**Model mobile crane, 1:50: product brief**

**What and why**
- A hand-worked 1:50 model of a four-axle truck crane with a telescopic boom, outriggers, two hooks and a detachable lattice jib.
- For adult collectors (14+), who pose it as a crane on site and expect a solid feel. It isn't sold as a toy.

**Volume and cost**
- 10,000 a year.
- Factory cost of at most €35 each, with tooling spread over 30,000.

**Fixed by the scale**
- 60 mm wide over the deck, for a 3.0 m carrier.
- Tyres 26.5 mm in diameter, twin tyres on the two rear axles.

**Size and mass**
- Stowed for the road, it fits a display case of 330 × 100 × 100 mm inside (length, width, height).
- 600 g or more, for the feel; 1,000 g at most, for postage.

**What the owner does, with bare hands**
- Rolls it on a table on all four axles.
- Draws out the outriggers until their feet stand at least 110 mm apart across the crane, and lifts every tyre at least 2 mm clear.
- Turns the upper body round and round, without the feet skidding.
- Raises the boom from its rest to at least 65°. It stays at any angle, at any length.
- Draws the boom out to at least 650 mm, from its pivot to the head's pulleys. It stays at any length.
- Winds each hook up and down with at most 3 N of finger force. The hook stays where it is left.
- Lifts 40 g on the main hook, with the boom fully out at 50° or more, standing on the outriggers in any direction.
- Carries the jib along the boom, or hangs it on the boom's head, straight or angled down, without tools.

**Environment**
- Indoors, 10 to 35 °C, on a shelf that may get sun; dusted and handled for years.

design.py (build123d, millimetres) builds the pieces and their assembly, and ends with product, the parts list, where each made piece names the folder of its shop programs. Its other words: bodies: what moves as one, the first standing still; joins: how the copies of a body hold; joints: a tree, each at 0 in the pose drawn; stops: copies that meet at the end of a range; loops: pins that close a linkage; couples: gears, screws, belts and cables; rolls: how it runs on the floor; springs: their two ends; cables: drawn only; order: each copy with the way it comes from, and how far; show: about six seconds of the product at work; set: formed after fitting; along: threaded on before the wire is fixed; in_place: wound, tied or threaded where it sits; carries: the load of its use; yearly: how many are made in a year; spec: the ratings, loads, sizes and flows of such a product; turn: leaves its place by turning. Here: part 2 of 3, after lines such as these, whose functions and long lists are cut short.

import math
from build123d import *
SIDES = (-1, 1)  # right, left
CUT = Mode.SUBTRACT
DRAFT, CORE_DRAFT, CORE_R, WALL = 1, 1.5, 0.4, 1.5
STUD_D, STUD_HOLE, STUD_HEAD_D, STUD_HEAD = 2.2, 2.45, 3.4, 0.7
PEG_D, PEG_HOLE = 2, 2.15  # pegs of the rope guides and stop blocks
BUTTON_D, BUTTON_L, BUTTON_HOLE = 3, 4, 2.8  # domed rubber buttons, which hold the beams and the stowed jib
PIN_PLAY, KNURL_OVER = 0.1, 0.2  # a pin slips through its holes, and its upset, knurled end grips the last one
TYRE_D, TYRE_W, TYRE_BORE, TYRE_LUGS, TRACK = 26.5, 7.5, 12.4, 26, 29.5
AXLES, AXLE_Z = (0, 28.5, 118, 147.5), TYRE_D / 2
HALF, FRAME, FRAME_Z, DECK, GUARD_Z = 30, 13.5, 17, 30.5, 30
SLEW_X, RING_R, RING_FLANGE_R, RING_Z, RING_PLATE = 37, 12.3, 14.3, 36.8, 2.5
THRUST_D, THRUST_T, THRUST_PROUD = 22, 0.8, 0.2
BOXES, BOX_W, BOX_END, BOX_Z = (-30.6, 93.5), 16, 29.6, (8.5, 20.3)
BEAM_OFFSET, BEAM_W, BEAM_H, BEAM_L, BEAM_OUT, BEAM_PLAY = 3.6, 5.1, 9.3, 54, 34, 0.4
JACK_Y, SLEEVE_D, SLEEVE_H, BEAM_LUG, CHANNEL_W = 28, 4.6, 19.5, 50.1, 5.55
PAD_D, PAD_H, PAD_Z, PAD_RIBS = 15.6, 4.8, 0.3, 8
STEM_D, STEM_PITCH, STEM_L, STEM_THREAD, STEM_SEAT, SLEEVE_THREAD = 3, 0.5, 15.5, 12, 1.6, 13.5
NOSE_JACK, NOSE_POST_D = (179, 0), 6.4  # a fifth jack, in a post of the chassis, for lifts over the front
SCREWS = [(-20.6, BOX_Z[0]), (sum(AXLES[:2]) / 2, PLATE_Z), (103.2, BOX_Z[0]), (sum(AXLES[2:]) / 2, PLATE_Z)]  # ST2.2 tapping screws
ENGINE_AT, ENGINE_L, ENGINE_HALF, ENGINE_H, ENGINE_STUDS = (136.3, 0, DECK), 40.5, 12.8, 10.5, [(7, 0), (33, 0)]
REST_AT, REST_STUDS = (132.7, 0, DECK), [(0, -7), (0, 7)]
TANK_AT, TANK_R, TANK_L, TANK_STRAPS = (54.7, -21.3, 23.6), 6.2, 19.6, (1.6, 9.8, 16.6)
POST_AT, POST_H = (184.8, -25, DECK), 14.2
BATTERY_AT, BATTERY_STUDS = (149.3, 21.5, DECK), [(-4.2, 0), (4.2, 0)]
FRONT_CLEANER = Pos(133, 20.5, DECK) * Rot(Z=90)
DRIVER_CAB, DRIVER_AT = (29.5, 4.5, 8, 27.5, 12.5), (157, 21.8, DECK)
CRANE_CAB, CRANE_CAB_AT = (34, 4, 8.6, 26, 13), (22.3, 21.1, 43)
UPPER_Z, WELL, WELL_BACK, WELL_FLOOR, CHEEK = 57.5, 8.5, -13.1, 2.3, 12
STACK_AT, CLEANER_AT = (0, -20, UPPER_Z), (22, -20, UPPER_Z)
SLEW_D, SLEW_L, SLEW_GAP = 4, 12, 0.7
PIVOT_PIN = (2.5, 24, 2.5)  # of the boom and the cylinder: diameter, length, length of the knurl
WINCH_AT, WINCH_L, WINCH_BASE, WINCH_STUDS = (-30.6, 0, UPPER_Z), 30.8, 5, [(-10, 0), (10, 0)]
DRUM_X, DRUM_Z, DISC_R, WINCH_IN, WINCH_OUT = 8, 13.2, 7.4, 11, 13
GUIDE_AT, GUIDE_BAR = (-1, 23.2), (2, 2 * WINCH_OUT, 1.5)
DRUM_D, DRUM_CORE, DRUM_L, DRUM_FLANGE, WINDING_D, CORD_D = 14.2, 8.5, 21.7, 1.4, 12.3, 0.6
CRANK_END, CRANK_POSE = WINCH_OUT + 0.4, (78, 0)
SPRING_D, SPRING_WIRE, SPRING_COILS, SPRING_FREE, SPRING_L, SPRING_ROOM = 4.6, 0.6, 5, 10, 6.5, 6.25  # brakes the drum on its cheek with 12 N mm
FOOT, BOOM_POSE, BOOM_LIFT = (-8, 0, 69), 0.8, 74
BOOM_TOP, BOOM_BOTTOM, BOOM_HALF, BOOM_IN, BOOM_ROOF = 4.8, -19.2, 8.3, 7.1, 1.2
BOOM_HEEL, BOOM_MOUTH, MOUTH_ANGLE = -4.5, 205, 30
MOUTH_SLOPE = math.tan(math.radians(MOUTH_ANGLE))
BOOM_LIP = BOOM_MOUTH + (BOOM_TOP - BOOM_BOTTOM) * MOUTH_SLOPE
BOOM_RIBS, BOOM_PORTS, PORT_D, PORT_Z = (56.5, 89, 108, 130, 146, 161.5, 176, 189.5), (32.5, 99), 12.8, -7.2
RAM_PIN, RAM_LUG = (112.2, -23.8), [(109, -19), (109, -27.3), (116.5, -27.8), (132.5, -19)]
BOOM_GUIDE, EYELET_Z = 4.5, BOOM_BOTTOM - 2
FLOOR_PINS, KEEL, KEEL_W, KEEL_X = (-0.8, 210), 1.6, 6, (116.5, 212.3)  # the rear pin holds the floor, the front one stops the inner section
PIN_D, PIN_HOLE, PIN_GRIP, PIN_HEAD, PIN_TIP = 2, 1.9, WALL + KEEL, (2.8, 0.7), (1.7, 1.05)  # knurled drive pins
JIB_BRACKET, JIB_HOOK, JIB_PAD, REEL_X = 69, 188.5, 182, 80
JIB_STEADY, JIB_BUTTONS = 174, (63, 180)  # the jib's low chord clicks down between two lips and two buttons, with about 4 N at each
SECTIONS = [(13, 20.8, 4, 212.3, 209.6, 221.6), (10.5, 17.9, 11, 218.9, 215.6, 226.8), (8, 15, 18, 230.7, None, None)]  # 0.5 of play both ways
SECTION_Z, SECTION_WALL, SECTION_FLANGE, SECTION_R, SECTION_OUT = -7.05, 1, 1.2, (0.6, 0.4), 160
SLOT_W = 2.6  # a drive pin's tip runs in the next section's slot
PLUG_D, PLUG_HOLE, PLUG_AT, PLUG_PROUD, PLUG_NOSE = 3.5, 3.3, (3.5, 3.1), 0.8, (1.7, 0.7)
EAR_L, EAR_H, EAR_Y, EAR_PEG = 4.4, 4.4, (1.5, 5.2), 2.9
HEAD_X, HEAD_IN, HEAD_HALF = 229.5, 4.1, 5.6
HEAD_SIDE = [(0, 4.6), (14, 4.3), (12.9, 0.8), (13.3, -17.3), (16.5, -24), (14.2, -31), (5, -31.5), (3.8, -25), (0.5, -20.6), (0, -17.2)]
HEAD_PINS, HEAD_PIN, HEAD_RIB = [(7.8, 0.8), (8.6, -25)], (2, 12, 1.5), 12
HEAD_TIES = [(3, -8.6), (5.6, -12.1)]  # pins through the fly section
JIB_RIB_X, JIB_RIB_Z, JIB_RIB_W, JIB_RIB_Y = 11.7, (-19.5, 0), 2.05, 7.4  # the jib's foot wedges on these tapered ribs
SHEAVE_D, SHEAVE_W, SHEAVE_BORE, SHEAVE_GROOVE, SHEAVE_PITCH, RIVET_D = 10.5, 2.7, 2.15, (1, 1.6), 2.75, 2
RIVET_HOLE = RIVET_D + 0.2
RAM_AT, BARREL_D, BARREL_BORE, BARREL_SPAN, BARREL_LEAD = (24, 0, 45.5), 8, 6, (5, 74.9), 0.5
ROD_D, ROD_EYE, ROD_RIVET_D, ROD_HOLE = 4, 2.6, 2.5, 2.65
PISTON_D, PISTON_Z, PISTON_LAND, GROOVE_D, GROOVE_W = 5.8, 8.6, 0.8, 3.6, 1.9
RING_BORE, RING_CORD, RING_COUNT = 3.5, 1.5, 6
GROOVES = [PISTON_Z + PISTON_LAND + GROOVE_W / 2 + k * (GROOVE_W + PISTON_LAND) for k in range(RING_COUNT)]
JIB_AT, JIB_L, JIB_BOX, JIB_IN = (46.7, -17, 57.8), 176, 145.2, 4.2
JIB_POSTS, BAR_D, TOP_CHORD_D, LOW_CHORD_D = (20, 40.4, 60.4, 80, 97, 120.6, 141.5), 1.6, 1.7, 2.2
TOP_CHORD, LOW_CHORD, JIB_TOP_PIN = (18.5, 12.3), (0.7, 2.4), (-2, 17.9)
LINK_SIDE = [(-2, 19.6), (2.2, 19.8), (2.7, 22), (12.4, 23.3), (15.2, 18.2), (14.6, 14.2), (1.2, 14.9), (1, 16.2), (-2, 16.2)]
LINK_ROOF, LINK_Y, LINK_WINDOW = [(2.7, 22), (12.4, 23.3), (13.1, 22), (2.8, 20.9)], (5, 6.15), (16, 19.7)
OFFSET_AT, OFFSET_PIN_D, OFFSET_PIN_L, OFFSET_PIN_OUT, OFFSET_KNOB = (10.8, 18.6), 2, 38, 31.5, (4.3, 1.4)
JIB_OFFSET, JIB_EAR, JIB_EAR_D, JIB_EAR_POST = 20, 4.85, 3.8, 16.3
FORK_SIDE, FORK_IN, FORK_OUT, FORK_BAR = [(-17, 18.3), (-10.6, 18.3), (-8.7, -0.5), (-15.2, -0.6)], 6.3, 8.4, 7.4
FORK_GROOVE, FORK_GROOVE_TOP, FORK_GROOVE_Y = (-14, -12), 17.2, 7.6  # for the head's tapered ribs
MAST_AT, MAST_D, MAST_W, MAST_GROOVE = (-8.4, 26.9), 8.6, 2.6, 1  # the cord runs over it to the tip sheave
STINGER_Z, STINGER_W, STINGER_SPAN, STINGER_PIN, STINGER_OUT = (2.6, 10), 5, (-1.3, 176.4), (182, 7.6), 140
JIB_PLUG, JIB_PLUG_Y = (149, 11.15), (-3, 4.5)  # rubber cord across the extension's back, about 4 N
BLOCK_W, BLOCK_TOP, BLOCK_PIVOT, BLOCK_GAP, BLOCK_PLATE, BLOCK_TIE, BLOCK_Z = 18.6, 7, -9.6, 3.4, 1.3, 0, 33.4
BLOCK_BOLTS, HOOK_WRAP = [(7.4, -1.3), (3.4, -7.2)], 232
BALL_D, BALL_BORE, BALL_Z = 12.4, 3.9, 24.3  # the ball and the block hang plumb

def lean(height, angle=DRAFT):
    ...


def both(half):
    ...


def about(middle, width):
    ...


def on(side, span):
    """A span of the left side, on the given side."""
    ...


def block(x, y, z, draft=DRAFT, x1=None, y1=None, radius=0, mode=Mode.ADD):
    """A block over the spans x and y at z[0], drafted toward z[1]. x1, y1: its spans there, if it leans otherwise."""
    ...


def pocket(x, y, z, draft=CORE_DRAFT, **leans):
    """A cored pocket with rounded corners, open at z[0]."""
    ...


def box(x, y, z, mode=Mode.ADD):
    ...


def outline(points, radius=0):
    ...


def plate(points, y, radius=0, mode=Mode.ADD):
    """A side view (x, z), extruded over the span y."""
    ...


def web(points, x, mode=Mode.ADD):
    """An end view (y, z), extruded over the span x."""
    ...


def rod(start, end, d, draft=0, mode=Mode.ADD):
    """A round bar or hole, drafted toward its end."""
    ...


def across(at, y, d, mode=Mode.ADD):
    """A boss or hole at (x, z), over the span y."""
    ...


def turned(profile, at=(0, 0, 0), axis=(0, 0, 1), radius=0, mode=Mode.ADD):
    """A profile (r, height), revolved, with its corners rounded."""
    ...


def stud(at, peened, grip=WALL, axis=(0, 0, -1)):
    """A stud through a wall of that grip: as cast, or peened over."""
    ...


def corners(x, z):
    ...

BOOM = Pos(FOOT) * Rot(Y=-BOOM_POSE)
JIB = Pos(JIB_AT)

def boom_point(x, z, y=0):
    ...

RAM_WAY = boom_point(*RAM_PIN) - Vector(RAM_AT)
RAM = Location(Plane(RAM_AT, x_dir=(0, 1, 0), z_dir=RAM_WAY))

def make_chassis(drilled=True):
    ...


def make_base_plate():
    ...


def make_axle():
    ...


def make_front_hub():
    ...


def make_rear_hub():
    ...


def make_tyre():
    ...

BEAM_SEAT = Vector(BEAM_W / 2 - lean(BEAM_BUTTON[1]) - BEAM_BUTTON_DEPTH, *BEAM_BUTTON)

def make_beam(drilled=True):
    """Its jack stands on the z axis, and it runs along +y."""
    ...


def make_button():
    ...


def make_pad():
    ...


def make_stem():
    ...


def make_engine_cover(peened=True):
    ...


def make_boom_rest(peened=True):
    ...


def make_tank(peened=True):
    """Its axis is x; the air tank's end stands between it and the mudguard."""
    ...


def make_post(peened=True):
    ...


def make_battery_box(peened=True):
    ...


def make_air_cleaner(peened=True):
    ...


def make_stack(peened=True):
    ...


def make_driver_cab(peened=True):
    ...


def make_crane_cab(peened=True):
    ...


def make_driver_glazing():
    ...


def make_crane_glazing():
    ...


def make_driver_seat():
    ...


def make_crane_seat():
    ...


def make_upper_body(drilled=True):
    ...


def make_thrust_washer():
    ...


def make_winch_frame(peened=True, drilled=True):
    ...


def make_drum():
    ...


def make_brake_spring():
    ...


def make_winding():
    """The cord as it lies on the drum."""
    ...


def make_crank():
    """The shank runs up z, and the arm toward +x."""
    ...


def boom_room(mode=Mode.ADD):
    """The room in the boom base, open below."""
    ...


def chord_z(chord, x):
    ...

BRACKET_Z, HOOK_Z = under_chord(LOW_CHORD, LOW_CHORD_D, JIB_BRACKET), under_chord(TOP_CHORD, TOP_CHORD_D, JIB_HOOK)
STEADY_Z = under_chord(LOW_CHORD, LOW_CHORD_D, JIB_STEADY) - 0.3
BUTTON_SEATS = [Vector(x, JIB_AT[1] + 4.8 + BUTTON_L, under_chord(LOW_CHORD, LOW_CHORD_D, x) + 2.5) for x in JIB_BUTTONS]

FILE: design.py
def make_boom_base(drilled=True):
    top, low, half, jib_y, bracket, hook, steady = BOOM_TOP, BOOM_BOTTOM, BOOM_HALF, JIB_AT[1], BRACKET_Z, HOOK_Z, STEADY_Z
    with BuildPart() as boom:
        plate([(BOOM_HEEL, top), (BOOM_MOUTH, top), (BOOM_LIP, low), (BOOM_HEEL - 0.3, low)], both(half))
        fillet(boom.edges().filter_by(Axis.X).group_by(Axis.Z)[-1], 0.6)
        plate(RAM_LUG, both(half))
        for x in BOOM_RIBS:
            box(about(x, 2.4), both(half + 0.3), (low, top - 0.6))
        across((0, 0), both(WELL + 0.25), 7)
        for at, d, high in (((REEL_X, -11), 13, 1), ((REEL_X, -11), 7, 2), ((REEL_X - 8, -0.5), 8, 1)):  # hose reels and their tray
            across(at, (half, half + high), d)
        box(about(REEL_X, 18), (half, half + 2), (low, low + 1.2))
        for x in BOOM_PORTS:
            across((x, PORT_Z), both(half + 1), PORT_D, CUT)
        box((JIB_PAD + 3, JIB_PAD + 5.6), (-half - 1, 0), (-1.5, top - BOOM_ROOF - 0.2), CUT)
        boom_room(CUT)
        rod((FLOOR_PINS[0], 0, top - BOOM_ROOF), (FLOOR_PINS[0], 0, low + WALL), 5.4, DRAFT)
        block((BOOM_HEEL + 0.3, FLOOR_PINS[0]), both(2.1), (top - BOOM_ROOF, low + WALL))
        box((BOOM_LIP - BOOM_GUIDE, BOOM_LIP - 0.2), both(half), (low - 1.3, low))  # the bridge that carries the floor's front end
        # rope guides
        box((BOOM_LIP - BOOM_GUIDE, BOOM_LIP - 0.2), both(6.5), (low - 4, low))
        rod((BOOM_LIP - BOOM_GUIDE, 0, EYELET_Z), (BOOM_LIP, 0, EYELET_Z), RIVET_HOLE, mode=CUT)
        for s in SIDES:
            plate(corners((BOOM_MOUTH - BOOM_GUIDE, BOOM_MOUTH), (top - 0.6, top + 3.7)), on(s, (1.2, 6.5)), 0.4)
        # the jib lies on a bracket and hangs on a hook, against a pad
        web([(-half, bracket), (jib_y + 4.1, bracket), (jib_y + 4, bracket + 1.4), (jib_y + 2.8, bracket + 1.4), (jib_y + 2.7, bracket), (jib_y - 5, bracket), (jib_y - 5, bracket - 4.4), (-half, bracket - 5)], about(JIB_BRACKET, 1.5))
        web([(-half, hook), (jib_y - 4.6, hook), (jib_y - 4.6, hook - 1), (jib_y + 5.2, hook - 1.25), (-half, hook - 3.2)], about(JIB_HOOK + 0.5, 2.8))
        web([(jib_y + 3.1, hook), (jib_y + 3, hook + 1.4), (jib_y + 1.4, hook + 1.4), (jib_y + 1.3, hook)], about(JIB_HOOK, 1.8))
        web([(-half, steady), (jib_y + 4.1, steady), (jib_y + 4, steady + 1.7), (jib_y + 2.8, steady + 1.7), (jib_y + 2.7, steady - 1.4), (-half, steady - 2.6)], about(JIB_STEADY, 1.5))
        for at in BUTTON_SEATS:
            rod(at, at - (0, BUTTON_L - BUTTON_D / 2, 0), BUTTON_D + 2.2, DRAFT)
            rod(at, at - (0, BUTTON_L, 0), BUTTON_HOLE, mode=CUT)
        web([(-half + 0.2, top - 0.6), (-half - 1.8, top - 1), (jib_y + 5.2, top - 2.8), (jib_y + 5.2, top - 5.5), (-half + 0.2, top - 6)], about(JIB_PAD, 2.6))
        across(RAM_PIN, both(HALF), ROD_HOLE + 0.1, CUT)
        if drilled:
            across((0, 0), both(HALF), PIVOT_PIN[0] + 0.15, CUT)
            rod((FLOOR_PINS[0], 0, low), (FLOOR_PINS[0], 0, low + 5.5), PIN_HOLE, mode=CUT)
    return boom.part


def make_boom_floor(drilled=True):
    """Shuts the boom base from below, and carries the fork for the piston rod. A keel stiffens it under the inner section's heel."""
    low, half, (px, pz), (rear, front) = BOOM_BOTTOM, BOOM_IN - 0.2, RAM_PIN, FLOOR_PINS
    with BuildPart() as floor:
        box((BOOM_HEEL + WALL, BOOM_LIP - 1), both(half), (low, low + WALL))
        block(KEEL_X, about(0, KEEL_W), (low, low - KEEL), 3)
        for s in SIDES:
            block(about(px, 5.4), on(s, (ROD_D / 2 + 0.15, half)), (low, pz - 2.6))
        rod((rear, 0, low), (rear, 0, low + WALL), PEG_HOLE, mode=CUT)
        if drilled:
            across(RAM_PIN, both(HALF), ROD_HOLE, CUT)
            rod((front, 0, low - KEEL), (front, 0, low + WALL), PIN_HOLE, mode=CUT)
    return floor.part


def drive_pin_profile():
    r, (head, high), (tip, reach) = PIN_D / 2, PIN_HEAD, PIN_TIP
    return [(0, high), (head / 2 - 0.2, high), (head / 2, high - 0.2), (head / 2, 0), (r, 0), (r, 0.25 - PIN_GRIP), (tip / 2, -PIN_GRIP), (tip / 2, -PIN_GRIP - reach), (0, -PIN_GRIP - reach)]


def make_drive_pin():
    with BuildPart() as pin:
        turned(drive_pin_profile())
    return pin.part


def section_slot(k):
    """The centres of the ends of a section's stop slot."""
    pin, spare = SECTIONS[k - 1][5] if k else FLOOR_PINS[1], (SLOT_W - PIN_TIP[0]) / 2
    return pin - SECTION_OUT + spare, pin - spare


def plug_place(k):
    _, high, heel, *_ = SECTIONS[k]
    return heel + PLUG_AT[0], high / 2 - PLUG_AT[1]


def section_holes(k):
    """(start, direction, diameter, depth)"""
    wide, high, *_, top, bottom = SECTIONS[k]
    cross = [(*plug_place(k), PLUG_HOLE)] + [(HEAD_X + x, z - SECTION_Z, HEAD_PIN[0] + PIN_PLAY) for x, z in HEAD_TIES if not top]
    upright = [(bottom, 0, -1, PIN_HOLE), *((x, y, s, PEG_HOLE) for x, s in ((bottom, -1), (top, 1)) for y in both(EAR_PEG))] if top else []
    return [((x, -wide / 2, z), (0, 1, 0), d, wide) for x, z, d in cross] + [((x, y, s * high / 2), (0, 0, -s), d, SECTION_FLANGE) for x, y, s, d in upright]


def section(k):
    """An aluminium extrusion about the x axis."""
    wide, high, heel, mouth, *_ = SECTIONS[k]
    (first, last), lip = section_slot(k), mouth + high * MOUTH_SLOPE
    with BuildPart() as tube:
        with BuildSketch(Plane.YZ.offset(heel)):
            RectangleRounded(wide, high, SECTION_R[0])
            RectangleRounded(wide - 2 * SECTION_WALL, high - 2 * SECTION_FLANGE, SECTION_R[1], mode=CUT)
        extrude(amount=lip - heel)
        split(bisect_by=Plane((mouth, 0, high / 2), z_dir=(-1, 0, -MOUTH_SLOPE)))
        with BuildSketch(Plane.XY.offset(-high / 2)), Locations(((first + last) / 2, 0)):
            SlotCenterToCenter(last - first, SLOT_W)
        extrude(amount=SECTION_FLANGE, mode=CUT)
        for start, way, d, depth in section_holes(k):
            rod(start, Vector(start) + Vector(way) * depth, d, mode=CUT)
    return tube.part


def make_inner_section():
    return section(0)


def make_outer_section():
    return section(1)


def make_fly_section():
    return section(2)


def plug(k):
    r, end, (nose, lead) = PLUG_D / 2, SECTIONS[k][0] / 2 + PLUG_PROUD, PLUG_NOSE
    with BuildPart() as part:
        turned([(0, -end), (nose / 2, -end), (r, lead - end), (r, end - lead), (nose / 2, end), (0, end)])
    return part.part


def guide(base):
    box(about(0, EAR_L), both(EAR_Y[1]), (0, base))
    for s in SIDES:
        box(about(0, EAR_L), on(s, EAR_Y), (0, EAR_H - EAR_L / 2))
        across((0, EAR_H - EAR_L / 2), on(s, EAR_Y), EAR_L)
        rod((0, s * EAR_PEG, 0), (0, s * EAR_PEG, 0.2 - SECTION_FLANGE), PEG_D)


def make_rope_guide():
    with BuildPart() as part:
        guide(1.2)
    return part.part


def make_stop_block():
    """Its pegs square it, and a drive pin holds it on."""
    with BuildPart() as part:
        guide(PIN_GRIP - SECTION_FLANGE)
        rod((0, 0, 0), (0, 0, EAR_H), PEG_HOLE, mode=CUT)
    return part.part


def head_room(mode=Mode.ADD):
    """The room between the head's cheeks, widening toward the front."""
    depth = 20
    extrude(Pos(Z=-40) * outline([(0, -HEAD_IN), (depth, -HEAD_IN - lean(depth, 0.6)), (depth, HEAD_IN + lean(depth, 0.6)), (0, HEAD_IN)]), 50, mode=mode)

def make_boom_head(drilled=True):
    shelf, crown = about(SECTION_Z, SECTIONS[2][1] + 0.3)
    with BuildPart() as head:
        for s in SIDES:
            plate(HEAD_SIDE, on(s, (HEAD_IN, HEAD_HALF)), 0.4)
            face = on(s, (HEAD_HALF - 0.2, HEAD_HALF + 0.5))
            for x, z in ((HEAD_PINS[0][0], (-19.5, -1.6)), (HEAD_RIB, (-30, -22))):
                plate(corners(about(x, 1.4), z), face, 0.6)
            plate([(JIB_RIB_X + way * (JIB_RIB_W / 2 - lean(z - JIB_RIB_Z[0], 0.6)), z) for way in SIDES for z in JIB_RIB_Z[::way]], on(s, (HEAD_HALF - 0.2, JIB_RIB_Y)), 0.6)
            plate(corners((HEAD_PINS[0][0] - 0.7, HEAD_RIB + 0.4), (-19.9, -18.7)), face)
            for z in (-3.5, -14):
                plate([(0.6, z + 0.5), (7.5, -8.2), (7.5, -9.3), (0.6, z - 0.5)], face)
        head_room(CUT)
        box((0, 10), both(HEAD_IN + 0.3), (shelf - WALL, shelf))  # the fly section lies between these two
        box((0, 1.8), both(HEAD_IN + 0.3), (crown, crown + WALL))
        box((0, 1.6), both(HEAD_IN + 0.3), (3, 4.2))  # top bar
        for at in HEAD_PINS + HEAD_TIES if drilled else ():
            across(at, both(HALF), HEAD_PIN[0] + PIN_PLAY, CUT)
    return head.part


def make_sheave():
    wide, deep = SHEAVE_GROOVE
    with BuildPart() as sheave:
        with BuildSketch(Plane.XZ):
            Polygon(*corners((SHEAVE_BORE / 2, SHEAVE_D / 2), about(0, SHEAVE_W)), align=None)
            with Locations((SHEAVE_D / 2, 0)):
                SlotOverall(2 * deep, wide, mode=CUT)
        revolve(axis=Axis.Z)
    return sheave.part


def make_barrel():
    with BuildPart() as barrel:
        turned(corners((BARREL_BORE / 2, BARREL_D / 2), BARREL_SPAN))
        chamfer(barrel.edges().filter_by(GeomType.CIRCLE).group_by(Axis.Z)[-1].sort_by(SortBy.RADIUS)[0], BARREL_LEAD)  # leads the rings in
    return barrel.part


def make_barrel_foot():
    """The cylinder's lower eye."""
    start, spigot = BARREL_SPAN[0], BARREL_BORE / 2 - 0.08
    with BuildPart() as foot:
        rod((-WELL + 0.1, 0, 0), (WELL - 0.1, 0, 0), 5.4)
        turned([(0, 0), (2.4, 0), (2.4, start - 2.4), (BARREL_D / 2, start - 1), (BARREL_D / 2, start), (spigot, start), (spigot, start + 3), (1.5, start + 3), (1.4, start + 0.4), (0, start - 1)])
        rod((0, 0, 0), (0, 0, start), 1.2, mode=CUT)  # vent
        rod((-WELL, 0, 0), (WELL, 0, 0), PIVOT_PIN[0] + 0.2, mode=CUT)
    return foot.part


def make_gland():
    end, spigot, bore = BARREL_SPAN[1], BARREL_BORE / 2 - 0.08, ROD_D / 2 + 0.1
    with BuildPart() as gland:
        turned([(bore, end - 2), (spigot, end - 2), (spigot, end), (BARREL_D / 2, end), (BARREL_D / 2 - 0.2, end + 1.8), (bore, end + 1.8)])
    return gland.part


def make_piston_rod():
    with BuildPart() as part:
        rod((0, 0, PISTON_Z), (0, 0, GROOVES[-1] + GROOVE_W / 2 + PISTON_LAND), PISTON_D)
        chamfer(part.edges().filter_by(GeomType.CIRCLE), 0.2)
        rod((0, 0, GROOVES[-1]), (0, 0, RAM_WAY.length + ROD_EYE), ROD_D)
        for z in GROOVES:
            turned(corners((GROOVE_D / 2, PISTON_D), about(z, GROOVE_W)), radius=0.3, mode=CUT)
        rod((-ROD_D, 0, RAM_WAY.length), (ROD_D, 0, RAM_WAY.length), ROD_HOLE, mode=CUT)
    return part.part


def pin_profile(d, length, knurl):
    r, band, end = d / 2, (d + KNURL_OVER) / 2, length / 2
    return [(0, -end), (r - 0.2, -end), (r, 0.2 - end), (r, end - knurl - 0.2), (band, end - knurl), (band, end - 0.2), (band - 0.2, end), (0, end)]


def knurled_pin(*sizes):
    with BuildPart() as pin:
        turned(pin_profile(*sizes))
    return pin.part


def jib_node(chord, x, side):
    z = chord_z(chord, x)
    return (x, side * (JIB_IN + 0.12 - lean(z)), z)


def jib_room(mode=Mode.ADD):
    """The room between the jib's two sides."""
    block((-10, JIB_BOX + 0.1), both(JIB_IN + lean(10)), (-10, 30), x1=(-10, JIB_BOX - 0.5), mode=mode)


def jib_socket(mode=Mode.ADD):
    """The guide for the extension, widening toward the tip."""
    (low, top), step = STINGER_Z, lean(JIB_L - JIB_BOX + 2, 0.6)
    with BuildPart(mode=Mode.PRIVATE) as socket:
        block((-top - 0.3 - step, -low + 0.1 + step), both(STINGER_W / 2 + 0.2 + step), (JIB_L + 1, JIB_BOX - 1), 0.6)
    add(Rot(Y=90) * socket.part, mode=mode)


JIB_BAYS = [(a + b) / 2 for a, b in zip(JIB_POSTS, JIB_POSTS[1:])]  # their middles
JIB_RUNGS = JIB_BAYS[:3]
OFFSET = Rot(Y=-JIB_OFFSET)  # the foot against the lattice


def offset_hole():
    """Where the link's window comes to lie on the lattice's ear, with the jib nose down."""
    pivot, z = (OFFSET * Pos(JIB_TOP_PIN[0], 0, JIB_TOP_PIN[1])).position, OFFSET_AT[1]
    return pivot.X + math.sqrt(math.dist(JIB_TOP_PIN, OFFSET_AT) ** 2 - (z - pivot.Z) ** 2), z


def make_jib_lattice():
    (hx, hz), r, box_span = offset_hole(), JIB_EAR_D / 2, (JIB_BOX, JIB_L)
    posts = [(x, x) for x in (JIB_EAR_POST, *JIB_POSTS)]
    braces = [(x + way * 3.2, middle - way * 2) for a, b, middle in zip(JIB_POSTS, JIB_POSTS[1:], JIB_BAYS) for x, way in ((a, 1), (b, -1))]
    with BuildPart() as jib:
        rod(jib_node(LOW_CHORD, 1, 1), jib_node(LOW_CHORD, JIB_L - 0.5, 1), LOW_CHORD_D)
        with BuildPart():  # half round
            for top, low in posts + braces:
                rod(jib_node(TOP_CHORD, top, 1), jib_node(LOW_CHORD, low, 1), BAR_D)
        with BuildPart():  # the hinge's eye with its stop, and the ear for the offset pin
            across((0, 0), (3, LINK_Y[1]), 4.6)
            with Locations(OFFSET):
                box((-3.6, 0), (3, LINK_Y[1]), (-1.6, -0.4))
            plate([(hx, hz - r), (OFFSET_AT[0] + 1, hz - r), (JIB_EAR_POST, 15.5), (JIB_EAR_POST, 18.2), (14, 18.5), (OFFSET_AT[0] + 1, hz + r), (hx, hz + r)], (3, JIB_EAR))
            across((hx, hz), (3, JIB_EAR), JIB_EAR_D)
            for at in (OFFSET_AT, (hx, hz)):
                across(at, (0, HALF), OFFSET_PIN_D + 0.15, CUT)
            for x in both(1.75):  # the boom's bracket stands between these
                box(about(JIB_BRACKET + FOOT[0] - JIB_AT[0] + x, 1.4), (3, 5.2), (-1.4, 0.9))
        jib_room(CUT)
        rod(jib_node(TOP_CHORD, 14, 1), jib_node(TOP_CHORD, JIB_L - 0.5, 1), TOP_CHORD_D)
        for x in JIB_RUNGS:  # gussets
            box(about(x, 1.2), (3.1, 4), (chord_z(TOP_CHORD, x) - 0.9, chord_z(TOP_CHORD, x) + 0.05))
        mirror(about=Plane.XZ)
        with BuildPart():  # what ties the two sides
            plate([(x, chord_z(TOP_CHORD, x) + 0.4) for x in box_span] + [(x, chord_z(LOW_CHORD, x) - 1.3) for x in box_span[::-1]], both(4.6))
            jib_socket(CUT)
            for x in JIB_POSTS:
                rod(jib_node(TOP_CHORD, x, -1), jib_node(TOP_CHORD, x, 1), 1.3)
            for x, middle in zip(JIB_POSTS, JIB_BAYS):
                rod(jib_node(TOP_CHORD, x + 1.7, 1), jib_node(TOP_CHORD, middle - 2, -1), 1.2)
            for x in JIB_RUNGS:  # the extension's heel slides on these
                box(about(x, 1.2), both(JIB_IN + 0.3), (chord_z(LOW_CHORD, x) - 0.4, STINGER_Z[0] - 0.05))
        with BuildPart(mode=CUT):
            box((JIB_L - 8, JIB_L - 4.7), both(HALF), (5.4, 10))
            across((0, 0), both(HALF), RIVET_HOLE)
            across(JIB_PLUG, (JIB_PLUG_Y[0], HALF), BUTTON_HOLE)
    return jib.part


def link_room(mode=Mode.ADD):
    """The room between the link's sides, drafted toward its roof."""
    block((-10, 25), both(LINK_Y[0] + lean(15, 0.6)), (10, 25), 0.6, mode=mode)


def make_jib_link():
    """Its window is a little narrower than the offset pin, and grips it."""
    with BuildPart() as link:
        plate(LINK_SIDE, both(LINK_Y[1]))
        across(JIB_TOP_PIN, both(LINK_Y[1]), 4.6)
        across(JIB_TOP_PIN, both(HALF), RIVET_HOLE, CUT)
        plate(corners(about(OFFSET_AT[0], OFFSET_PIN_D - 0.04), LINK_WINDOW), both(HALF), 0.3, CUT)
        for s in SIDES:
            plate([(2.4, 15.7), (8.6, 15.4), (8.6, 17.4), (2.4, 16.3)], on(s, (LINK_Y[1] - 0.15, HALF)), 0.2, CUT)
        link_room(CUT)
        plate(LINK_ROOF, both(LINK_Y[0] + 0.5))
    return link.part


def offset_pin_profile():
    r, (knob, high) = OFFSET_PIN_D / 2, OFFSET_KNOB
    return [(0, high), (knob / 2 - 0.9, high), (knob / 2, high - 0.6), (knob / 2, 0.2), (knob / 2 - 0.2, 0), (r, 0), (r, 0.4 - OFFSET_PIN_L), (r - 0.3, -OFFSET_PIN_L), (0, -OFFSET_PIN_L)]


def make_offset_pin():
    with BuildPart() as pin:
        turned(offset_pin_profile())
    return pin.part


def fork_room(mode=Mode.ADD):
    """The room for the boom's head and its ribs, open below."""
    block((-25, -8), both(FORK_IN + lean(20, 0.6)), (-1, 19), 0.6, mode=mode)
    block(FORK_GROOVE, both(FORK_GROOVE_Y), (-1, FORK_GROOVE_TOP), 0.6, mode=mode)


def make_jib_foot():
    (px, pz), (mx, mz) = JIB_TOP_PIN, MAST_AT
    with BuildPart() as foot:
        for s in SIDES:
            side = on(s, (FORK_IN, FORK_BAR))
            plate(FORK_SIDE, on(s, (FORK_IN, FORK_OUT)), 0.4)
            plate(corners((-11.5, px), (pz - 0.9, pz + 0.4)), side)
            plate(corners((-9.5, 0), (-0.4, 0.9)), side)
            plate([(-11, pz), (-9.6, pz), (-2, 0.5), (-3.4, 0.5)], side)
            for at in ((0, 0), JIB_TOP_PIN):
                across(at, side, 4.2)
        fork_room(CUT)
        box((mx - 2.1, -5.6), both(FORK_IN + 0.3), (pz - 0.9, pz + 0.4))
        box((-4, -2.6), both(FORK_IN + 0.3), (-0.4, 0.9))
        block((-4, STINGER_SPAN[0] + 0.05), both(2), (-0.4, 3.8))  # stops the extension
        box(about(mx, 4.2), about(0, MAST_W), (pz, mz))
        with BuildPart():  # the mast's head, grooved over its upper half
            across(MAST_AT, about(0, MAST_W), MAST_D)
            with BuildPart(mode=CUT):
                across(MAST_AT, about(0, MAST_GROOVE), MAST_D + 1)
                across(MAST_AT, both(HALF), MAST_D - 2 * MAST_GROOVE, CUT)
                box(about(mx, 2 * MAST_D), both(HALF), (pz, mz), CUT)
        for at in ((0, 0), JIB_TOP_PIN):
            across(at, both(HALF), RIVET_HOLE, CUT)
    return foot.part


def make_jib_plug():
    with BuildPart() as part:
        rod((0, 0, JIB_PLUG_Y[0]), (0, 0, JIB_PLUG_Y[1]), BUTTON_D)
    return part.part


def make_jib_extension(drilled=True):
    (heel, tip), (low, top), half, (px, pz) = STINGER_SPAN, STINGER_Z, STINGER_W / 2, STINGER_PIN
    with BuildPart() as bar:
        block(STINGER_SPAN, both(half), (low, top))
        box((heel + 0.3, JIB_BOX - STINGER_OUT), both(1.5), (top, top + 1.1))  # stop lug
        pocket((heel + WALL, tip - 3), both(half - 1.1), (low, top - 2), 2)
        for s in SIDES:
            ear = on(s, (SHEAVE_W / 2 + 0.15, half - 0.1))
            plate([(tip - 1, low + 0.6), (px, pz - 2.2), (px, pz + 2.2), (tip - 1, top - 0.1)], ear)
            across(STINGER_PIN, ear, 4.4)
        box((10.7, 12.4), both(half), (low + 2, top - 2.2), CUT)
        if drilled:
            across(STINGER_PIN, both(half), RIVET_HOLE, CUT)
    return bar.part


def block_cheek(side):
    """One side of the hook block."""
    x, inner = BLOCK_W / 2, BLOCK_GAP / 2
    with BuildSketch(Plane.XZ.offset(-side * inner)) as shape:
        with BuildLine():
            ThreePointArc((-x - 1, 0), (0, BLOCK_TOP), (x + 1, 0))
            Polyline((x + 1, 0), (0, BLOCK_PIVOT - 4.2), (-x - 1, 0))
        make_face()
        fillet(shape.vertices().group_by(Axis.Y)[0], 3)
        fillet([v for v in shape.vertices() if abs(v.X) > x], 1.8)
    extrude(shape.sketch, BLOCK_PLATE, dir=(0, side, 0))
    box(both(BLOCK_W), on(side, (inner + BLOCK_PLATE - 0.3, 5)), (0, BLOCK_TOP + 1), CUT)


BLOCK_STUDS = [(-5.6, -2.1), (5.6, -2.1), (0, BLOCK_PIVOT)]


def make_block_front(peened=True):
    with BuildPart() as cheek:
        block_cheek(-1)
        for (x, z), d in zip([(0, BLOCK_TIE), *BLOCK_STUDS], (2, 3.5, 3.5, STUD_D + 0.15)):  # the cord is tied to the first
            rod((x, -BLOCK_GAP / 2, z), (x, BLOCK_GAP / 2, z), d, DRAFT)
        for x, z in BLOCK_BOLTS:
            for s in SIDES:
                across((s * x, z), (-BLOCK_GAP / 2 - BLOCK_PLATE - 0.25, -BLOCK_GAP / 2), 1.1)
        for x, z in BLOCK_STUDS:
            stud((x, BLOCK_GAP / 2, z), peened, BLOCK_PLATE, (0, 1, 0))
    return cheek.part


def make_block_back():
    with BuildPart() as cheek:
        block_cheek(1)
        for at in BLOCK_STUDS:
            across(at, both(5), STUD_HOLE, CUT)
    return cheek.part


def hook_bow(centre, radius, d):
    """A hook's bow about (0, 0, centre), which opens toward -x."""
    axis = Axis((0, 0, centre), (0, 1, 0))
    revolve(Face(Wire.make_circle(d / 2, Plane((0, 0, centre + radius), z_dir=(1, 0, 0)))), axis, HOOK_WRAP)
    root, way = Vector(0, 0, radius).rotate(Axis.Y, HOOK_WRAP) + (0, 0, centre), Vector(1, 0, 0).rotate(Axis.Y, HOOK_WRAP)
    rod(root, root + way * radius * 0.9, d, 16)


def make_hook():
    with BuildPart() as hook:
        hook_bow(-7.6, 3.2, 2.7)
        turned([(0, -5.9), (1.45, -5.6), (1.45, -1.6), (0, -1.6)])
        across((0, 0), both(BLOCK_GAP / 2 - 0.2), 4.8)
        across((0, 0), both(5), STUD_D + 0.4, CUT)
    return hook.part


def make_ball():
    with BuildPart() as ball:
        Sphere(BALL_D / 2)
        for s in SIDES:
            rod((0, 0, s * BALL_D / 2), (0, 0, 0), BALL_BORE, 2.3, CUT)
    return ball.part


def make_ball_hook():
    """Its shank passes up through the ball and ends in the cord's eye."""
    seat, r = math.sqrt(BALL_D**2 - BALL_BORE**2) / 2, BALL_BORE / 2 - 0.45
    with BuildPart() as hook:
        hook_bow(-seat - 5.4, 2.4, 1.8)
        turned([(0, -seat - 4.1), (1, -seat - 3.9), (1, -seat - 1.4), (2.4, -seat - 1), (2.4, -seat), (r, -seat), (r, seat + 2.6), (r - 0.6, seat + 3.3), (0, seat + 3.3)])
        across((0, seat + 1.6), both(5), 1.3, CUT)
    return hook.part


# Bought parts
def tubular_rivet(grip, d=RIVET_D, wall=0.3):
    """DIN 7340, rolled over."""
    r, flange, end = d / 2, 0.8 * d, grip / 2
    half = [(r, end), (flange, end), (flange, end + wall), (r - wall, end + wall)]
    with BuildPart() as part:
        turned(half + [(a, -b) for a, b in half[::-1]], radius=0.1)
    return part.part


def washer(bore, d, thick):
    with BuildPart() as part:
        turned(corners((bore / 2, d / 2), (0, thick)))
    return part.part


def make_piston_ring():
    with BuildPart() as ring:
        Torus((RING_BORE + RING_CORD) / 2, RING_CORD / 2)
    return ring.part


def make_screw():
    with BuildPart() as screw:
        turned([(0, 1.8), (1.26, 1.8), (2.1, 0.9), (2.1, 0), (1.1, 0), (1.1, -4.75), (0.2, -6.5), (0, -6.5)])
        for turn in (0, 90):
            with Locations((0, 0, 1.8)):
                Box(2, 0.5, 2, rotation=(0, 0, turn), mode=CUT)
    return screw.part


def make_slewing_screw():
    r = SLEW_D / 2
    with BuildPart() as screw:
        turned([(0, 2.2), (1.55, 2.2), (3.45, 0.9), (3.8, 0.3), (3.8, 0), (r, 0), (r, 0.45 - SLEW_L), (r - 0.45, -SLEW_L), (0, -SLEW_L)])
        with BuildSketch(Plane.XY.offset(2.2)):
            RegularPolygon(1.25, 6, major_radius=False)
        extrude(amount=-1.3, mode=CUT)
    return screw.part


def make_lock_nut():
    with BuildPart() as nut:
        with BuildSketch():
            RegularPolygon(3.5, 6, major_radius=False)
        extrude(amount=3.2)
        turned([(0, 3.2), (3.3, 3.2), (3.3, 4.5), (2.8, 5), (0, 5)])
        rod((0, 0, 0), (0, 0, 5), SLEW_D, mode=CUT)
    return nut.part


def facing(side, at):
    """A place whose z axis points out of that side."""
    return Pos(at) * Rot(X=-90 * side)


WHEELS = [(x, s) for x in AXLES for s in SIDES]
TYRES = [(x, s * (TRACK - TYRE_W / 2 - row * (TYRE_W + 0.1)), AXLE_Z) for x, s in WHEELS for row in range(2 if x in AXLES[:2] else 1)]
JACKS = [(x - s * BEAM_OFFSET, s * (JACK_Y + BEAM_OUT * (x < 0)), s) for x in BOXES for s in SIDES]
BEAMS = [Pos(x, y, BOX_Z[0] + 0.05) * Rot(Z=90 + 90 * s) for x, y, s in JACKS]
WINCHES = [(Vector(WINCH_AT) + (s * DRUM_X, 0, DRUM_Z), s, pose) for s, pose in zip(SIDES, CRANK_POSE)]  # rear, front
DRUMS = [Pos(at) * Rot(Y=pose) * facing(s, (0, 0, 0)) for at, s, pose in WINCHES]
DRUM_SHIFT = WINCH_IN - DRUM_L / 2 - 0.04
SPRINGS = [place * Pos(Z=DRUM_SHIFT - DRUM_L / 2 + SPRING_ROOM - SPRING_L) for place in DRUMS]
SECTION, DOWN = BOOM * Pos(Z=SECTION_Z), Rot(X=180)
STOP_BLOCKS = [SECTION * Pos(x, 0, -high / 2) * DOWN for _, high, *_, x in SECTIONS[:2]]
DRIVE_PINS = [BOOM * Pos(x, 0, BOOM_BOTTOM - drop) * DOWN for x, drop in zip(FLOOR_PINS, (0, KEEL))] + [place * Pos(Z=PIN_GRIP - SECTION_FLANGE) for place in STOP_BLOCKS]

HEAD_SHEAVES = [boom_point(HEAD_X + x, z, k * SHEAVE_PITCH) for x, z in HEAD_PINS for k in (-1, 0, 1)]
JIB_SHEAVE = Vector(JIB_AT) + (STINGER_PIN[0], 0, STINGER_PIN[1])
ROPE_R = SHEAVE_D / 2 - SHEAVE_GROOVE[1] + CORD_D / 2
BLOCK_FROM = HEAD_SHEAVES[4] + Vector(ROPE_R, 0, 0).rotate(Axis.Y, 30)
BALL_FROM = boom_point(BOOM_LIP - BOOM_GUIDE - CORD_D, EYELET_Z - 0.4)
BLOCK_AT, BALL_AT = Vector(BLOCK_FROM.X, 0, BLOCK_Z), Vector(BALL_FROM.X, 0, BALL_Z)
SLEW_WASHER_Z = RING_Z - RING_PLATE - SLEW_GAP - 0.8

if __name__ == "__main__":
    front_hub, rear_hub, tyre, axle, screw = make_front_hub(), make_rear_hub(), make_tyre(), make_axle(), make_screw()
    beam, pad, stem, cleaner, sheave = make_beam(), make_pad(), make_stem(), make_air_cleaner(), make_sheave()
    drum, winding, crank, pin = make_drum(), make_winding(), make_crank(), make_drive_pin()
    rope_guide, stop_block, pivot_pin = make_rope_guide(), make_stop_block(), knurled_pin(*PIVOT_PIN)
    brake_spring, head_pin, jib_rivet = make_brake_spring(), knurled_pin(*HEAD_PIN), tubular_rivet(2 * FORK_BAR)
    button, ring = make_button(), make_piston_ring()
    assembly = Compound(children=[
        Pos() * make_chassis(),  # Chassis-1
        Pos() * make_base_plate(),  # Base plate-1
        *[Pos(x, 0, z - WALL) * DOWN * screw for x, z in SCREWS],  # Screw
        *[facing(1, (x, 0, AXLE_Z)) * axle for x in AXLES],  # Axle
        *[facing(s, (x, s * TRACK, AXLE_Z)) * rear_hub for x, s in WHEELS[:4]],  # Rear hub
        *[facing(s, (x, s * TRACK, AXLE_Z)) * front_hub for x, s in WHEELS[4:]],  # Front hub
        *[facing(1, at) * tyre for at in TYRES],  # Tyre
        *[place * beam for place in BEAMS],  # Outrigger beam
        *[place * Pos(BEAM_SEAT) * Rot(Y=90) * button for place in BEAMS],  # Friction button
        *[Pos(x, y, PAD_Z) * pad for x, y, *_ in (*JACKS, NOSE_JACK)],  # Jack pad
        *[Pos(x, y, PAD_Z + STEM_SEAT) * stem for x, y, *_ in (*JACKS, NOSE_JACK)],  # Jack stem
        Pos(ENGINE_AT) * make_engine_cover(),  # Engine cover-1
        Pos(REST_AT) * make_boom_rest(),  # Boom rest-1
        Pos(TANK_AT) * make_tank(),  # Tank-1
        Pos(POST_AT) * make_post(),  # Corner post-1
        Pos(BATTERY_AT) * make_battery_box(),  # Battery box-1
        *[place * cleaner for place in (FRONT_CLEANER, Pos(CLEANER_AT))],  # Air cleaner
        Pos(DRIVER_AT) * make_driver_cab(),  # Driver cab-1
        Pos(DRIVER_AT) * make_driver_glazing(),  # Driver glazing-1
        Pos(DRIVER_AT) * make_driver_seat(),  # Driver seat-1
        Pos(SLEW_X, 0, RING_Z - THRUST_T) * make_thrust_washer(),  # Thrust washer-1
        Pos() * make_upper_body(),  # Upper body-1
        Pos(SLEW_X, 0, RING_Z + WELL_FLOOR) * make_slewing_screw(),  # Slewing screw-1
        Pos(SLEW_X, 0, RING_Z - RING_PLATE - 0.5) * washer(4.3, 9, 0.5),  # Slewing spring-1
        Pos(SLEW_X, 0, SLEW_WASHER_Z) * washer(4.3, 9, 0.8),  # Slewing washer-1
        Pos(SLEW_X, 0, SLEW_WASHER_Z) * DOWN * make_lock_nut(),  # Slewing nut-1
        Pos(CRANE_CAB_AT) * make_crane_cab(),  # Crane cab-1
        Pos(CRANE_CAB_AT) * make_crane_glazing(),  # Crane glazing-1
        Pos(CRANE_CAB_AT) * make_crane_seat(),  # Crane seat-1
        Pos(STACK_AT) * make_stack(),  # Exhaust stack-1
        Pos(WINCH_AT) * make_winch_frame(),  # Winch frame-1
        facing(1, Vector(WINCH_AT) + (GUIDE_AT[0], 0, GUIDE_AT[1])) * knurled_pin(*GUIDE_BAR),  # Guide bar-1
        *[place * Pos(Z=DRUM_SHIFT) * drum for place in DRUMS],  # Drum
        *[place * Pos(Z=DRUM_SHIFT) * winding for place in DRUMS],  # Cord
        *[place * Pos(Z=-CRANK_END) * crank for place in DRUMS],  # Crank
        *[place * brake_spring for place in SPRINGS],  # Brake spring
        *[facing(1, at) * pivot_pin for at in (FOOT, RAM_AT)],  # Pivot pin
        BOOM * make_boom_base(),  # Boom base-1
        BOOM * make_boom_floor(),  # Boom floor-1
        *[BOOM * facing(-1, at) * button for at in BUTTON_SEATS],  # Friction button
        BOOM * Pos(BOOM_LIP - BOOM_GUIDE / 2 - 0.1, 0, EYELET_Z) * Rot(Y=90) * tubular_rivet(BOOM_GUIDE - 0.2),  # Eyelet-1
        SECTION * make_inner_section(),  # Inner section-1
        SECTION * make_outer_section(),  # Outer section-1
        SECTION * make_fly_section(),  # Fly section-1
        SECTION * facing(1, (plug_place(0)[0], 0, plug_place(0)[1])) * plug(0),  # Inner plug-1
        SECTION * facing(1, (plug_place(1)[0], 0, plug_place(1)[1])) * plug(1),  # Outer plug-1
        SECTION * facing(1, (plug_place(2)[0], 0, plug_place(2)[1])) * plug(2),  # Fly plug-1
        *[SECTION * Pos(top, 0, high / 2) * rope_guide for _, high, _, _, top, _ in SECTIONS[:2]],  # Rope guide
        *[place * stop_block for place in STOP_BLOCKS],  # Stop block
        *[place * pin for place in DRIVE_PINS],  # Drive pin
        BOOM * Pos(X=HEAD_X) * make_boom_head(),  # Boom head-1
        *[facing(1, boom_point(HEAD_X + x, z)) * head_pin for x, z in HEAD_PINS + HEAD_TIES],  # Head pin
        *[facing(1, at) * sheave for at in (*HEAD_SHEAVES, JIB_SHEAVE)],  # Sheave
        RAM * make_barrel(),  # Barrel-1
        RAM * make_barrel_foot(),  # Barrel foot-1
        RAM * make_gland(),  # Gland-1
        *[RAM * Pos(Z=z) * ring for z in GROOVES],  # Piston ring
        RAM * make_piston_rod(),  # Piston rod-1
        facing(1, boom_point(*RAM_PIN)) * tubular_rivet(2 * BOOM_HALF, ROD_RIVET_D, 0.4),  # Rod rivet-1
        JIB * make_jib_lattice(),  # Jib lattice-1
        JIB * make_jib_foot(),  # Jib foot-1
        JIB * make_jib_link(),  # Jib link-1
        JIB * facing(-1, (OFFSET_AT[0], -OFFSET_PIN_OUT, OFFSET_AT[1])) * make_offset_pin(),  # Offset pin-1
        *[JIB * facing(1, (x, 0, z)) * jib_rivet for x, z in ((0, 0), JIB_TOP_PIN)],  # Jib rivet
        JIB * make_jib_extension(),  # Jib extension-1
        JIB * facing(1, (JIB_PLUG[0], 0, JIB_PLUG[1])) * make_jib_plug(),  # Jib plug-1
        facing(1, JIB_SHEAVE) * tubular_rivet(STINGER_W - 0.2),  # Tip rivet-1
        Pos(BLOCK_AT) * make_block_front(),  # Block front-1
        Pos(BLOCK_AT) * make_block_back(),  # Block back-1
        Pos(BLOCK_AT + (0, 0, BLOCK_PIVOT - 0.1)) * make_hook(),  # Hook-1
        Pos(BALL_AT) * make_ball(),  # Ball-1
        Pos(BALL_AT) * make_ball_hook(),  # Ball hook-1
    ])

YELLOW, BLACK = "#e2b043 paint", "#1d1d1f paint"
YELLOW_PLASTIC, BLACK_PLASTIC = "#e2b043 plastic", "#1d1d1f plastic"
UP, BELOW, AHEAD, BEHIND, LEFT, RIGHT = (0, 0, 1), (0, 0, -1), (1, 0, 0), (-1, 0, 0), (0, 1, 0), (0, -1, 0)


def made(material, finish, *names, **more):
    return {name: {"folder": name.lower().replace(" ", "_"), "material": material, "finish": finish, **more} for name in names}


def copies(name, *numbers):
    return [f"{name}-{k}" for k in numbers]


def put(*names, way=UP, travel=30):
    return {"put": list(names), "from": way, "travel": travel}


def joint(name, kind, parent, at, axis, **more):
    return {"name": name, "type": kind, "on": parent, "moves": name, "at": at, "axis": axis, **more}


def cord(*points):
    """A cord through (body, point), straight from each to the next."""
    runs = [b - a for (_, a), (_, b) in zip(points, points[1:])]
    ways = [max(pair, key=abs).normalized() for pair in zip(runs[:1] + runs, runs + runs[-1:])]
    return {"d": CORD_D, "finish": "black fabric", "through": [[body, at, way] for (body, at), way in zip(points, ways)]}


def over(centre, *angles, r=ROPE_R):
    return [centre + Vector(r, 0, 0).rotate(Axis.Y, -a) for a in angles]


def along_boom(y, high):
    """Through the rope guides, and over a head sheave."""
    sheave = HEAD_SHEAVES[1] + (0, y, 0)
    return [("boom", boom_point(15, high, y)), ("boom", boom_point(BOOM_MOUTH - BOOM_GUIDE, BOOM_TOP + 0.8, y / 5)), ("boom", boom_point(BOOM_MOUTH, BOOM_TOP + 0.8, y / 5)), *(("fly section", at) for at in over(sheave, 92, 60, 30, 2))]


ALONG, BOOM_UP = boom_point(1, 0) - boom_point(0, 0), boom_point(0, 1) - boom_point(0, 0)
AXLE_NAMES = ["axle 4", "axle 3", "axle 2", "axle 1"]
AXLE_HUBS = [copies("Rear hub", 1, 2), copies("Rear hub", 3, 4), copies("Front hub", 1, 2), copies("Front hub", 3, 4)]
AXLE_TYRES = [([1, 2], [3, 4]), ([5, 6], [7, 8]), ([9], [10]), ([11], [12])]
CORNERS = ["right rear", "left rear", "right front", "left front"]
JACK_NAMES = [*CORNERS, "nose"]
WINCH_NAMES = ["rear winch", "front winch"]
SECTION_NAMES = ["Inner", "Outer", "Fly"]
HEAD_PIN_COPIES = copies("Head pin", 1, 2, 3, 4)
SECTION_STOPS = copies("Drive pin", 2, 3, 4)
RINGS = copies("Piston ring", *range(1, RING_COUNT + 1))
SECTION_BODIES = ["boom", "inner section", "outer section", "fly section"]
HOISTING = {"boom": 30}
HIGHEST = {"boom": BOOM_LIFT, "slew": 90, **{name: SECTION_OUT for name in SECTION_BODIES[1:]}}
RAM_RAISED = (Pos(FOOT) * Rot(Y=-BOOM_POSE - BOOM_LIFT) * Pos(RAM_PIN[0], 0, RAM_PIN[1])).position - Vector(RAM_AT)
CORD_PER_DEGREE = math.pi * (WINDING_D - CORD_D) / 360
REAR_DRUM, FRONT_DRUM = (at for at, *_ in WINCHES)
GUIDE = Vector(WINCH_AT) + (GUIDE_AT[0], SHEAVE_PITCH, GUIDE_AT[1])
LINK_PIVOT, OFFSET_PIN_AT = (Vector(JIB_AT) + (x, 0, z) for x, z in (JIB_TOP_PIN, OFFSET_AT))

product = {
    "name": "Die-cast model truck crane, 1:50",
    "yearly": 10000,
    "pieces": {
        **made("aluminium", YELLOW, "Chassis", threads=[{"male": False, "d": STEM_D, "pitch": STEM_PITCH, "from": [*NOSE_JACK, BOX_Z[0]], "to": [*NOSE_JACK, BOX_Z[0] + SLEEVE_THREAD]}]),
        **made("aluminium", YELLOW, "Boom base"),
        **made("zinc", YELLOW, "Upper body", "Boom floor", "Boom head", "Gland"),
        **made("zinc", YELLOW, "Engine cover", "Boom rest", "Tank", "Driver cab", "Crane cab", "Winch frame", set=True),
        **made("zinc", BLACK, "Base plate", "Stop block", "Jib lattice", "Jib foot", "Block back", "Hook", "Ball", "Ball hook"),
        **made("zinc", BLACK, "Block front", "Exhaust stack", set=True),
        **made("zinc", "#3c3b32 paint", "Outrigger beam", threads=[{"male": False, "d": STEM_D, "pitch": STEM_PITCH, "from": [0, 0, 0], "to": [0, 0, SLEEVE_THREAD]}]),
        **made("zinc", "nickel", "Jack pad", "Piston rod"),
        **made("zinc", "nickel", "Corner post", "Battery box", "Air cleaner", set=True),
        **made("ABS", YELLOW_PLASTIC, "Front hub", "Rear hub", "Barrel", "Barrel foot"),
        **made("ABS", BLACK_PLASTIC, "Driver seat", "Crane seat", "Rope guide", "Jib link", "Jib extension"),
        **made("acetal (POM)", YELLOW_PLASTIC, "Thrust washer"),
        **made("ABS", "chrome", "Drum"),
        **made("PS", "clear", "Driver glazing", "Crane glazing"),
        **made("rubber NR", "black rubber", "Tyre", "Inner plug", "Outer plug", "Fly plug", "Jib plug", "Friction button"),
        **made("aluminium 6063-T6", "black anodised", "Inner section", "Outer section", "Fly section"),
        **made("cold-heading steel C10C", "nickel", "Axle", "Crank", "Pivot pin"),
        **made("cold-heading steel C10C", "blackened steel", "Drive pin", "Offset pin"),
        **made("cold-heading steel C10C", YELLOW, "Guide bar", "Head pin"),
        **made("cold-heading steel C10C", "nickel", "Jack stem", threads=[{"male": True, "d": STEM_D, "pitch": STEM_PITCH, "from": [0, 0, STEM_L - STEM_THREAD], "to": [0, 0, STEM_L]}]),
        **made("brass C360", "brass", "Sheave"),
        **made("spring steel", "blackened steel", "Brake spring"),
        "Screw": {"bought": "TAPPING 2.2x6.5"},
        "Piston ring": {"bought": f"ORING {RING_BORE}x{RING_CORD}", "material": "rubber EPDM"},  # 70 Shore A
        "Slewing screw": {"bought": f"ISO7380 M{SLEW_D}x{SLEW_L}"},
        "Slewing nut": {"bought": "ISO10511 M4"},
        "Slewing spring": {"bought": "DIN137 M4"},
        "Slewing washer": {"bought": "ISO7089 M4"},
        **{name: {"bought": f"tubular rivet 2 x 0.3 x {length}, DIN 7340, brass", "material": "brass", "finish": "brass", "set": True} for name, length in (("Jib rivet", 16), ("Tip rivet", 6), ("Eyelet", 6))},
        "Rod rivet": {"bought": "tubular rivet 2.5 x 0.4 x 18, DIN 7340, steel", "material": "mild steel", "finish": "blackened steel", "set": True},
        "Cord": {"bought": "polyester cord 0.6 mm, black, 3.5 m", "material": "polyester cord", "finish": "black fabric", "grams": 0.9},
    },
    "bodies": {
        "carrier": ["Chassis-1"],
        **{name: [f"Axle-{k}", *hubs, *copies("Tyre", *right, *left)] for k, (name, hubs, (right, left)) in enumerate(zip(AXLE_NAMES, AXLE_HUBS, AXLE_TYRES), 1)},
        **{f"{name} beam": [f"Outrigger beam-{k}", f"Friction button-{k}"] for k, name in enumerate(CORNERS, 1)},
        **{f"{name} jack": [f"Jack stem-{k}", f"Jack pad-{k}"] for k, name in enumerate(JACK_NAMES, 1)},
        "slew": ["Upper body-1", "Slewing screw-1", "Slewing spring-1", "Slewing washer-1", "Slewing nut-1", "Crane cab-1", "Crane glazing-1", "Crane seat-1", "Exhaust stack-1", "Air cleaner-2", "Winch frame-1", "Guide bar-1", *copies("Pivot pin", 1, 2)],
        **{name: [f"Drum-{k}", f"Crank-{k}", f"Cord-{k}", f"Brake spring-{k}"] for k, name in enumerate(WINCH_NAMES, 1)},
        "boom": ["Boom base-1", "Boom floor-1", *copies("Drive pin", 1, 2), *copies("Friction button", 5, 6), "Eyelet-1", "Rod rivet-1", "Jib lattice-1", "Jib plug-1"],
        "jib foot": ["Jib foot-1", *copies("Jib rivet", 1, 2)],
        "jib link": ["Jib link-1"],
        "offset pin": ["Offset pin-1"],
        **{SECTION_BODIES[k]: [f"{name} section-1", f"{name} plug-1", f"Rope guide-{k}", f"Stop block-{k}", SECTION_STOPS[k]] for k, name in enumerate(SECTION_NAMES[:2], 1)},
        "fly section": ["Fly section-1", "Fly plug-1", "Boom head-1", *HEAD_PIN_COPIES],
        **{f"sheave {k}": [f"Sheave-{k}"] for k in range(1, 8)},
        "barrel": ["Barrel-1", "Barrel foot-1", "Gland-1"],
        "ram": ["Piston rod-1", *RINGS],
        "jib extension": ["Jib extension-1", "Tip rivet-1"],
        "block": ["Block front-1", "Block back-1"],
        "hook": ["Hook-1"],
        "ball": ["Ball hook-1", "Ball-1"],
    },
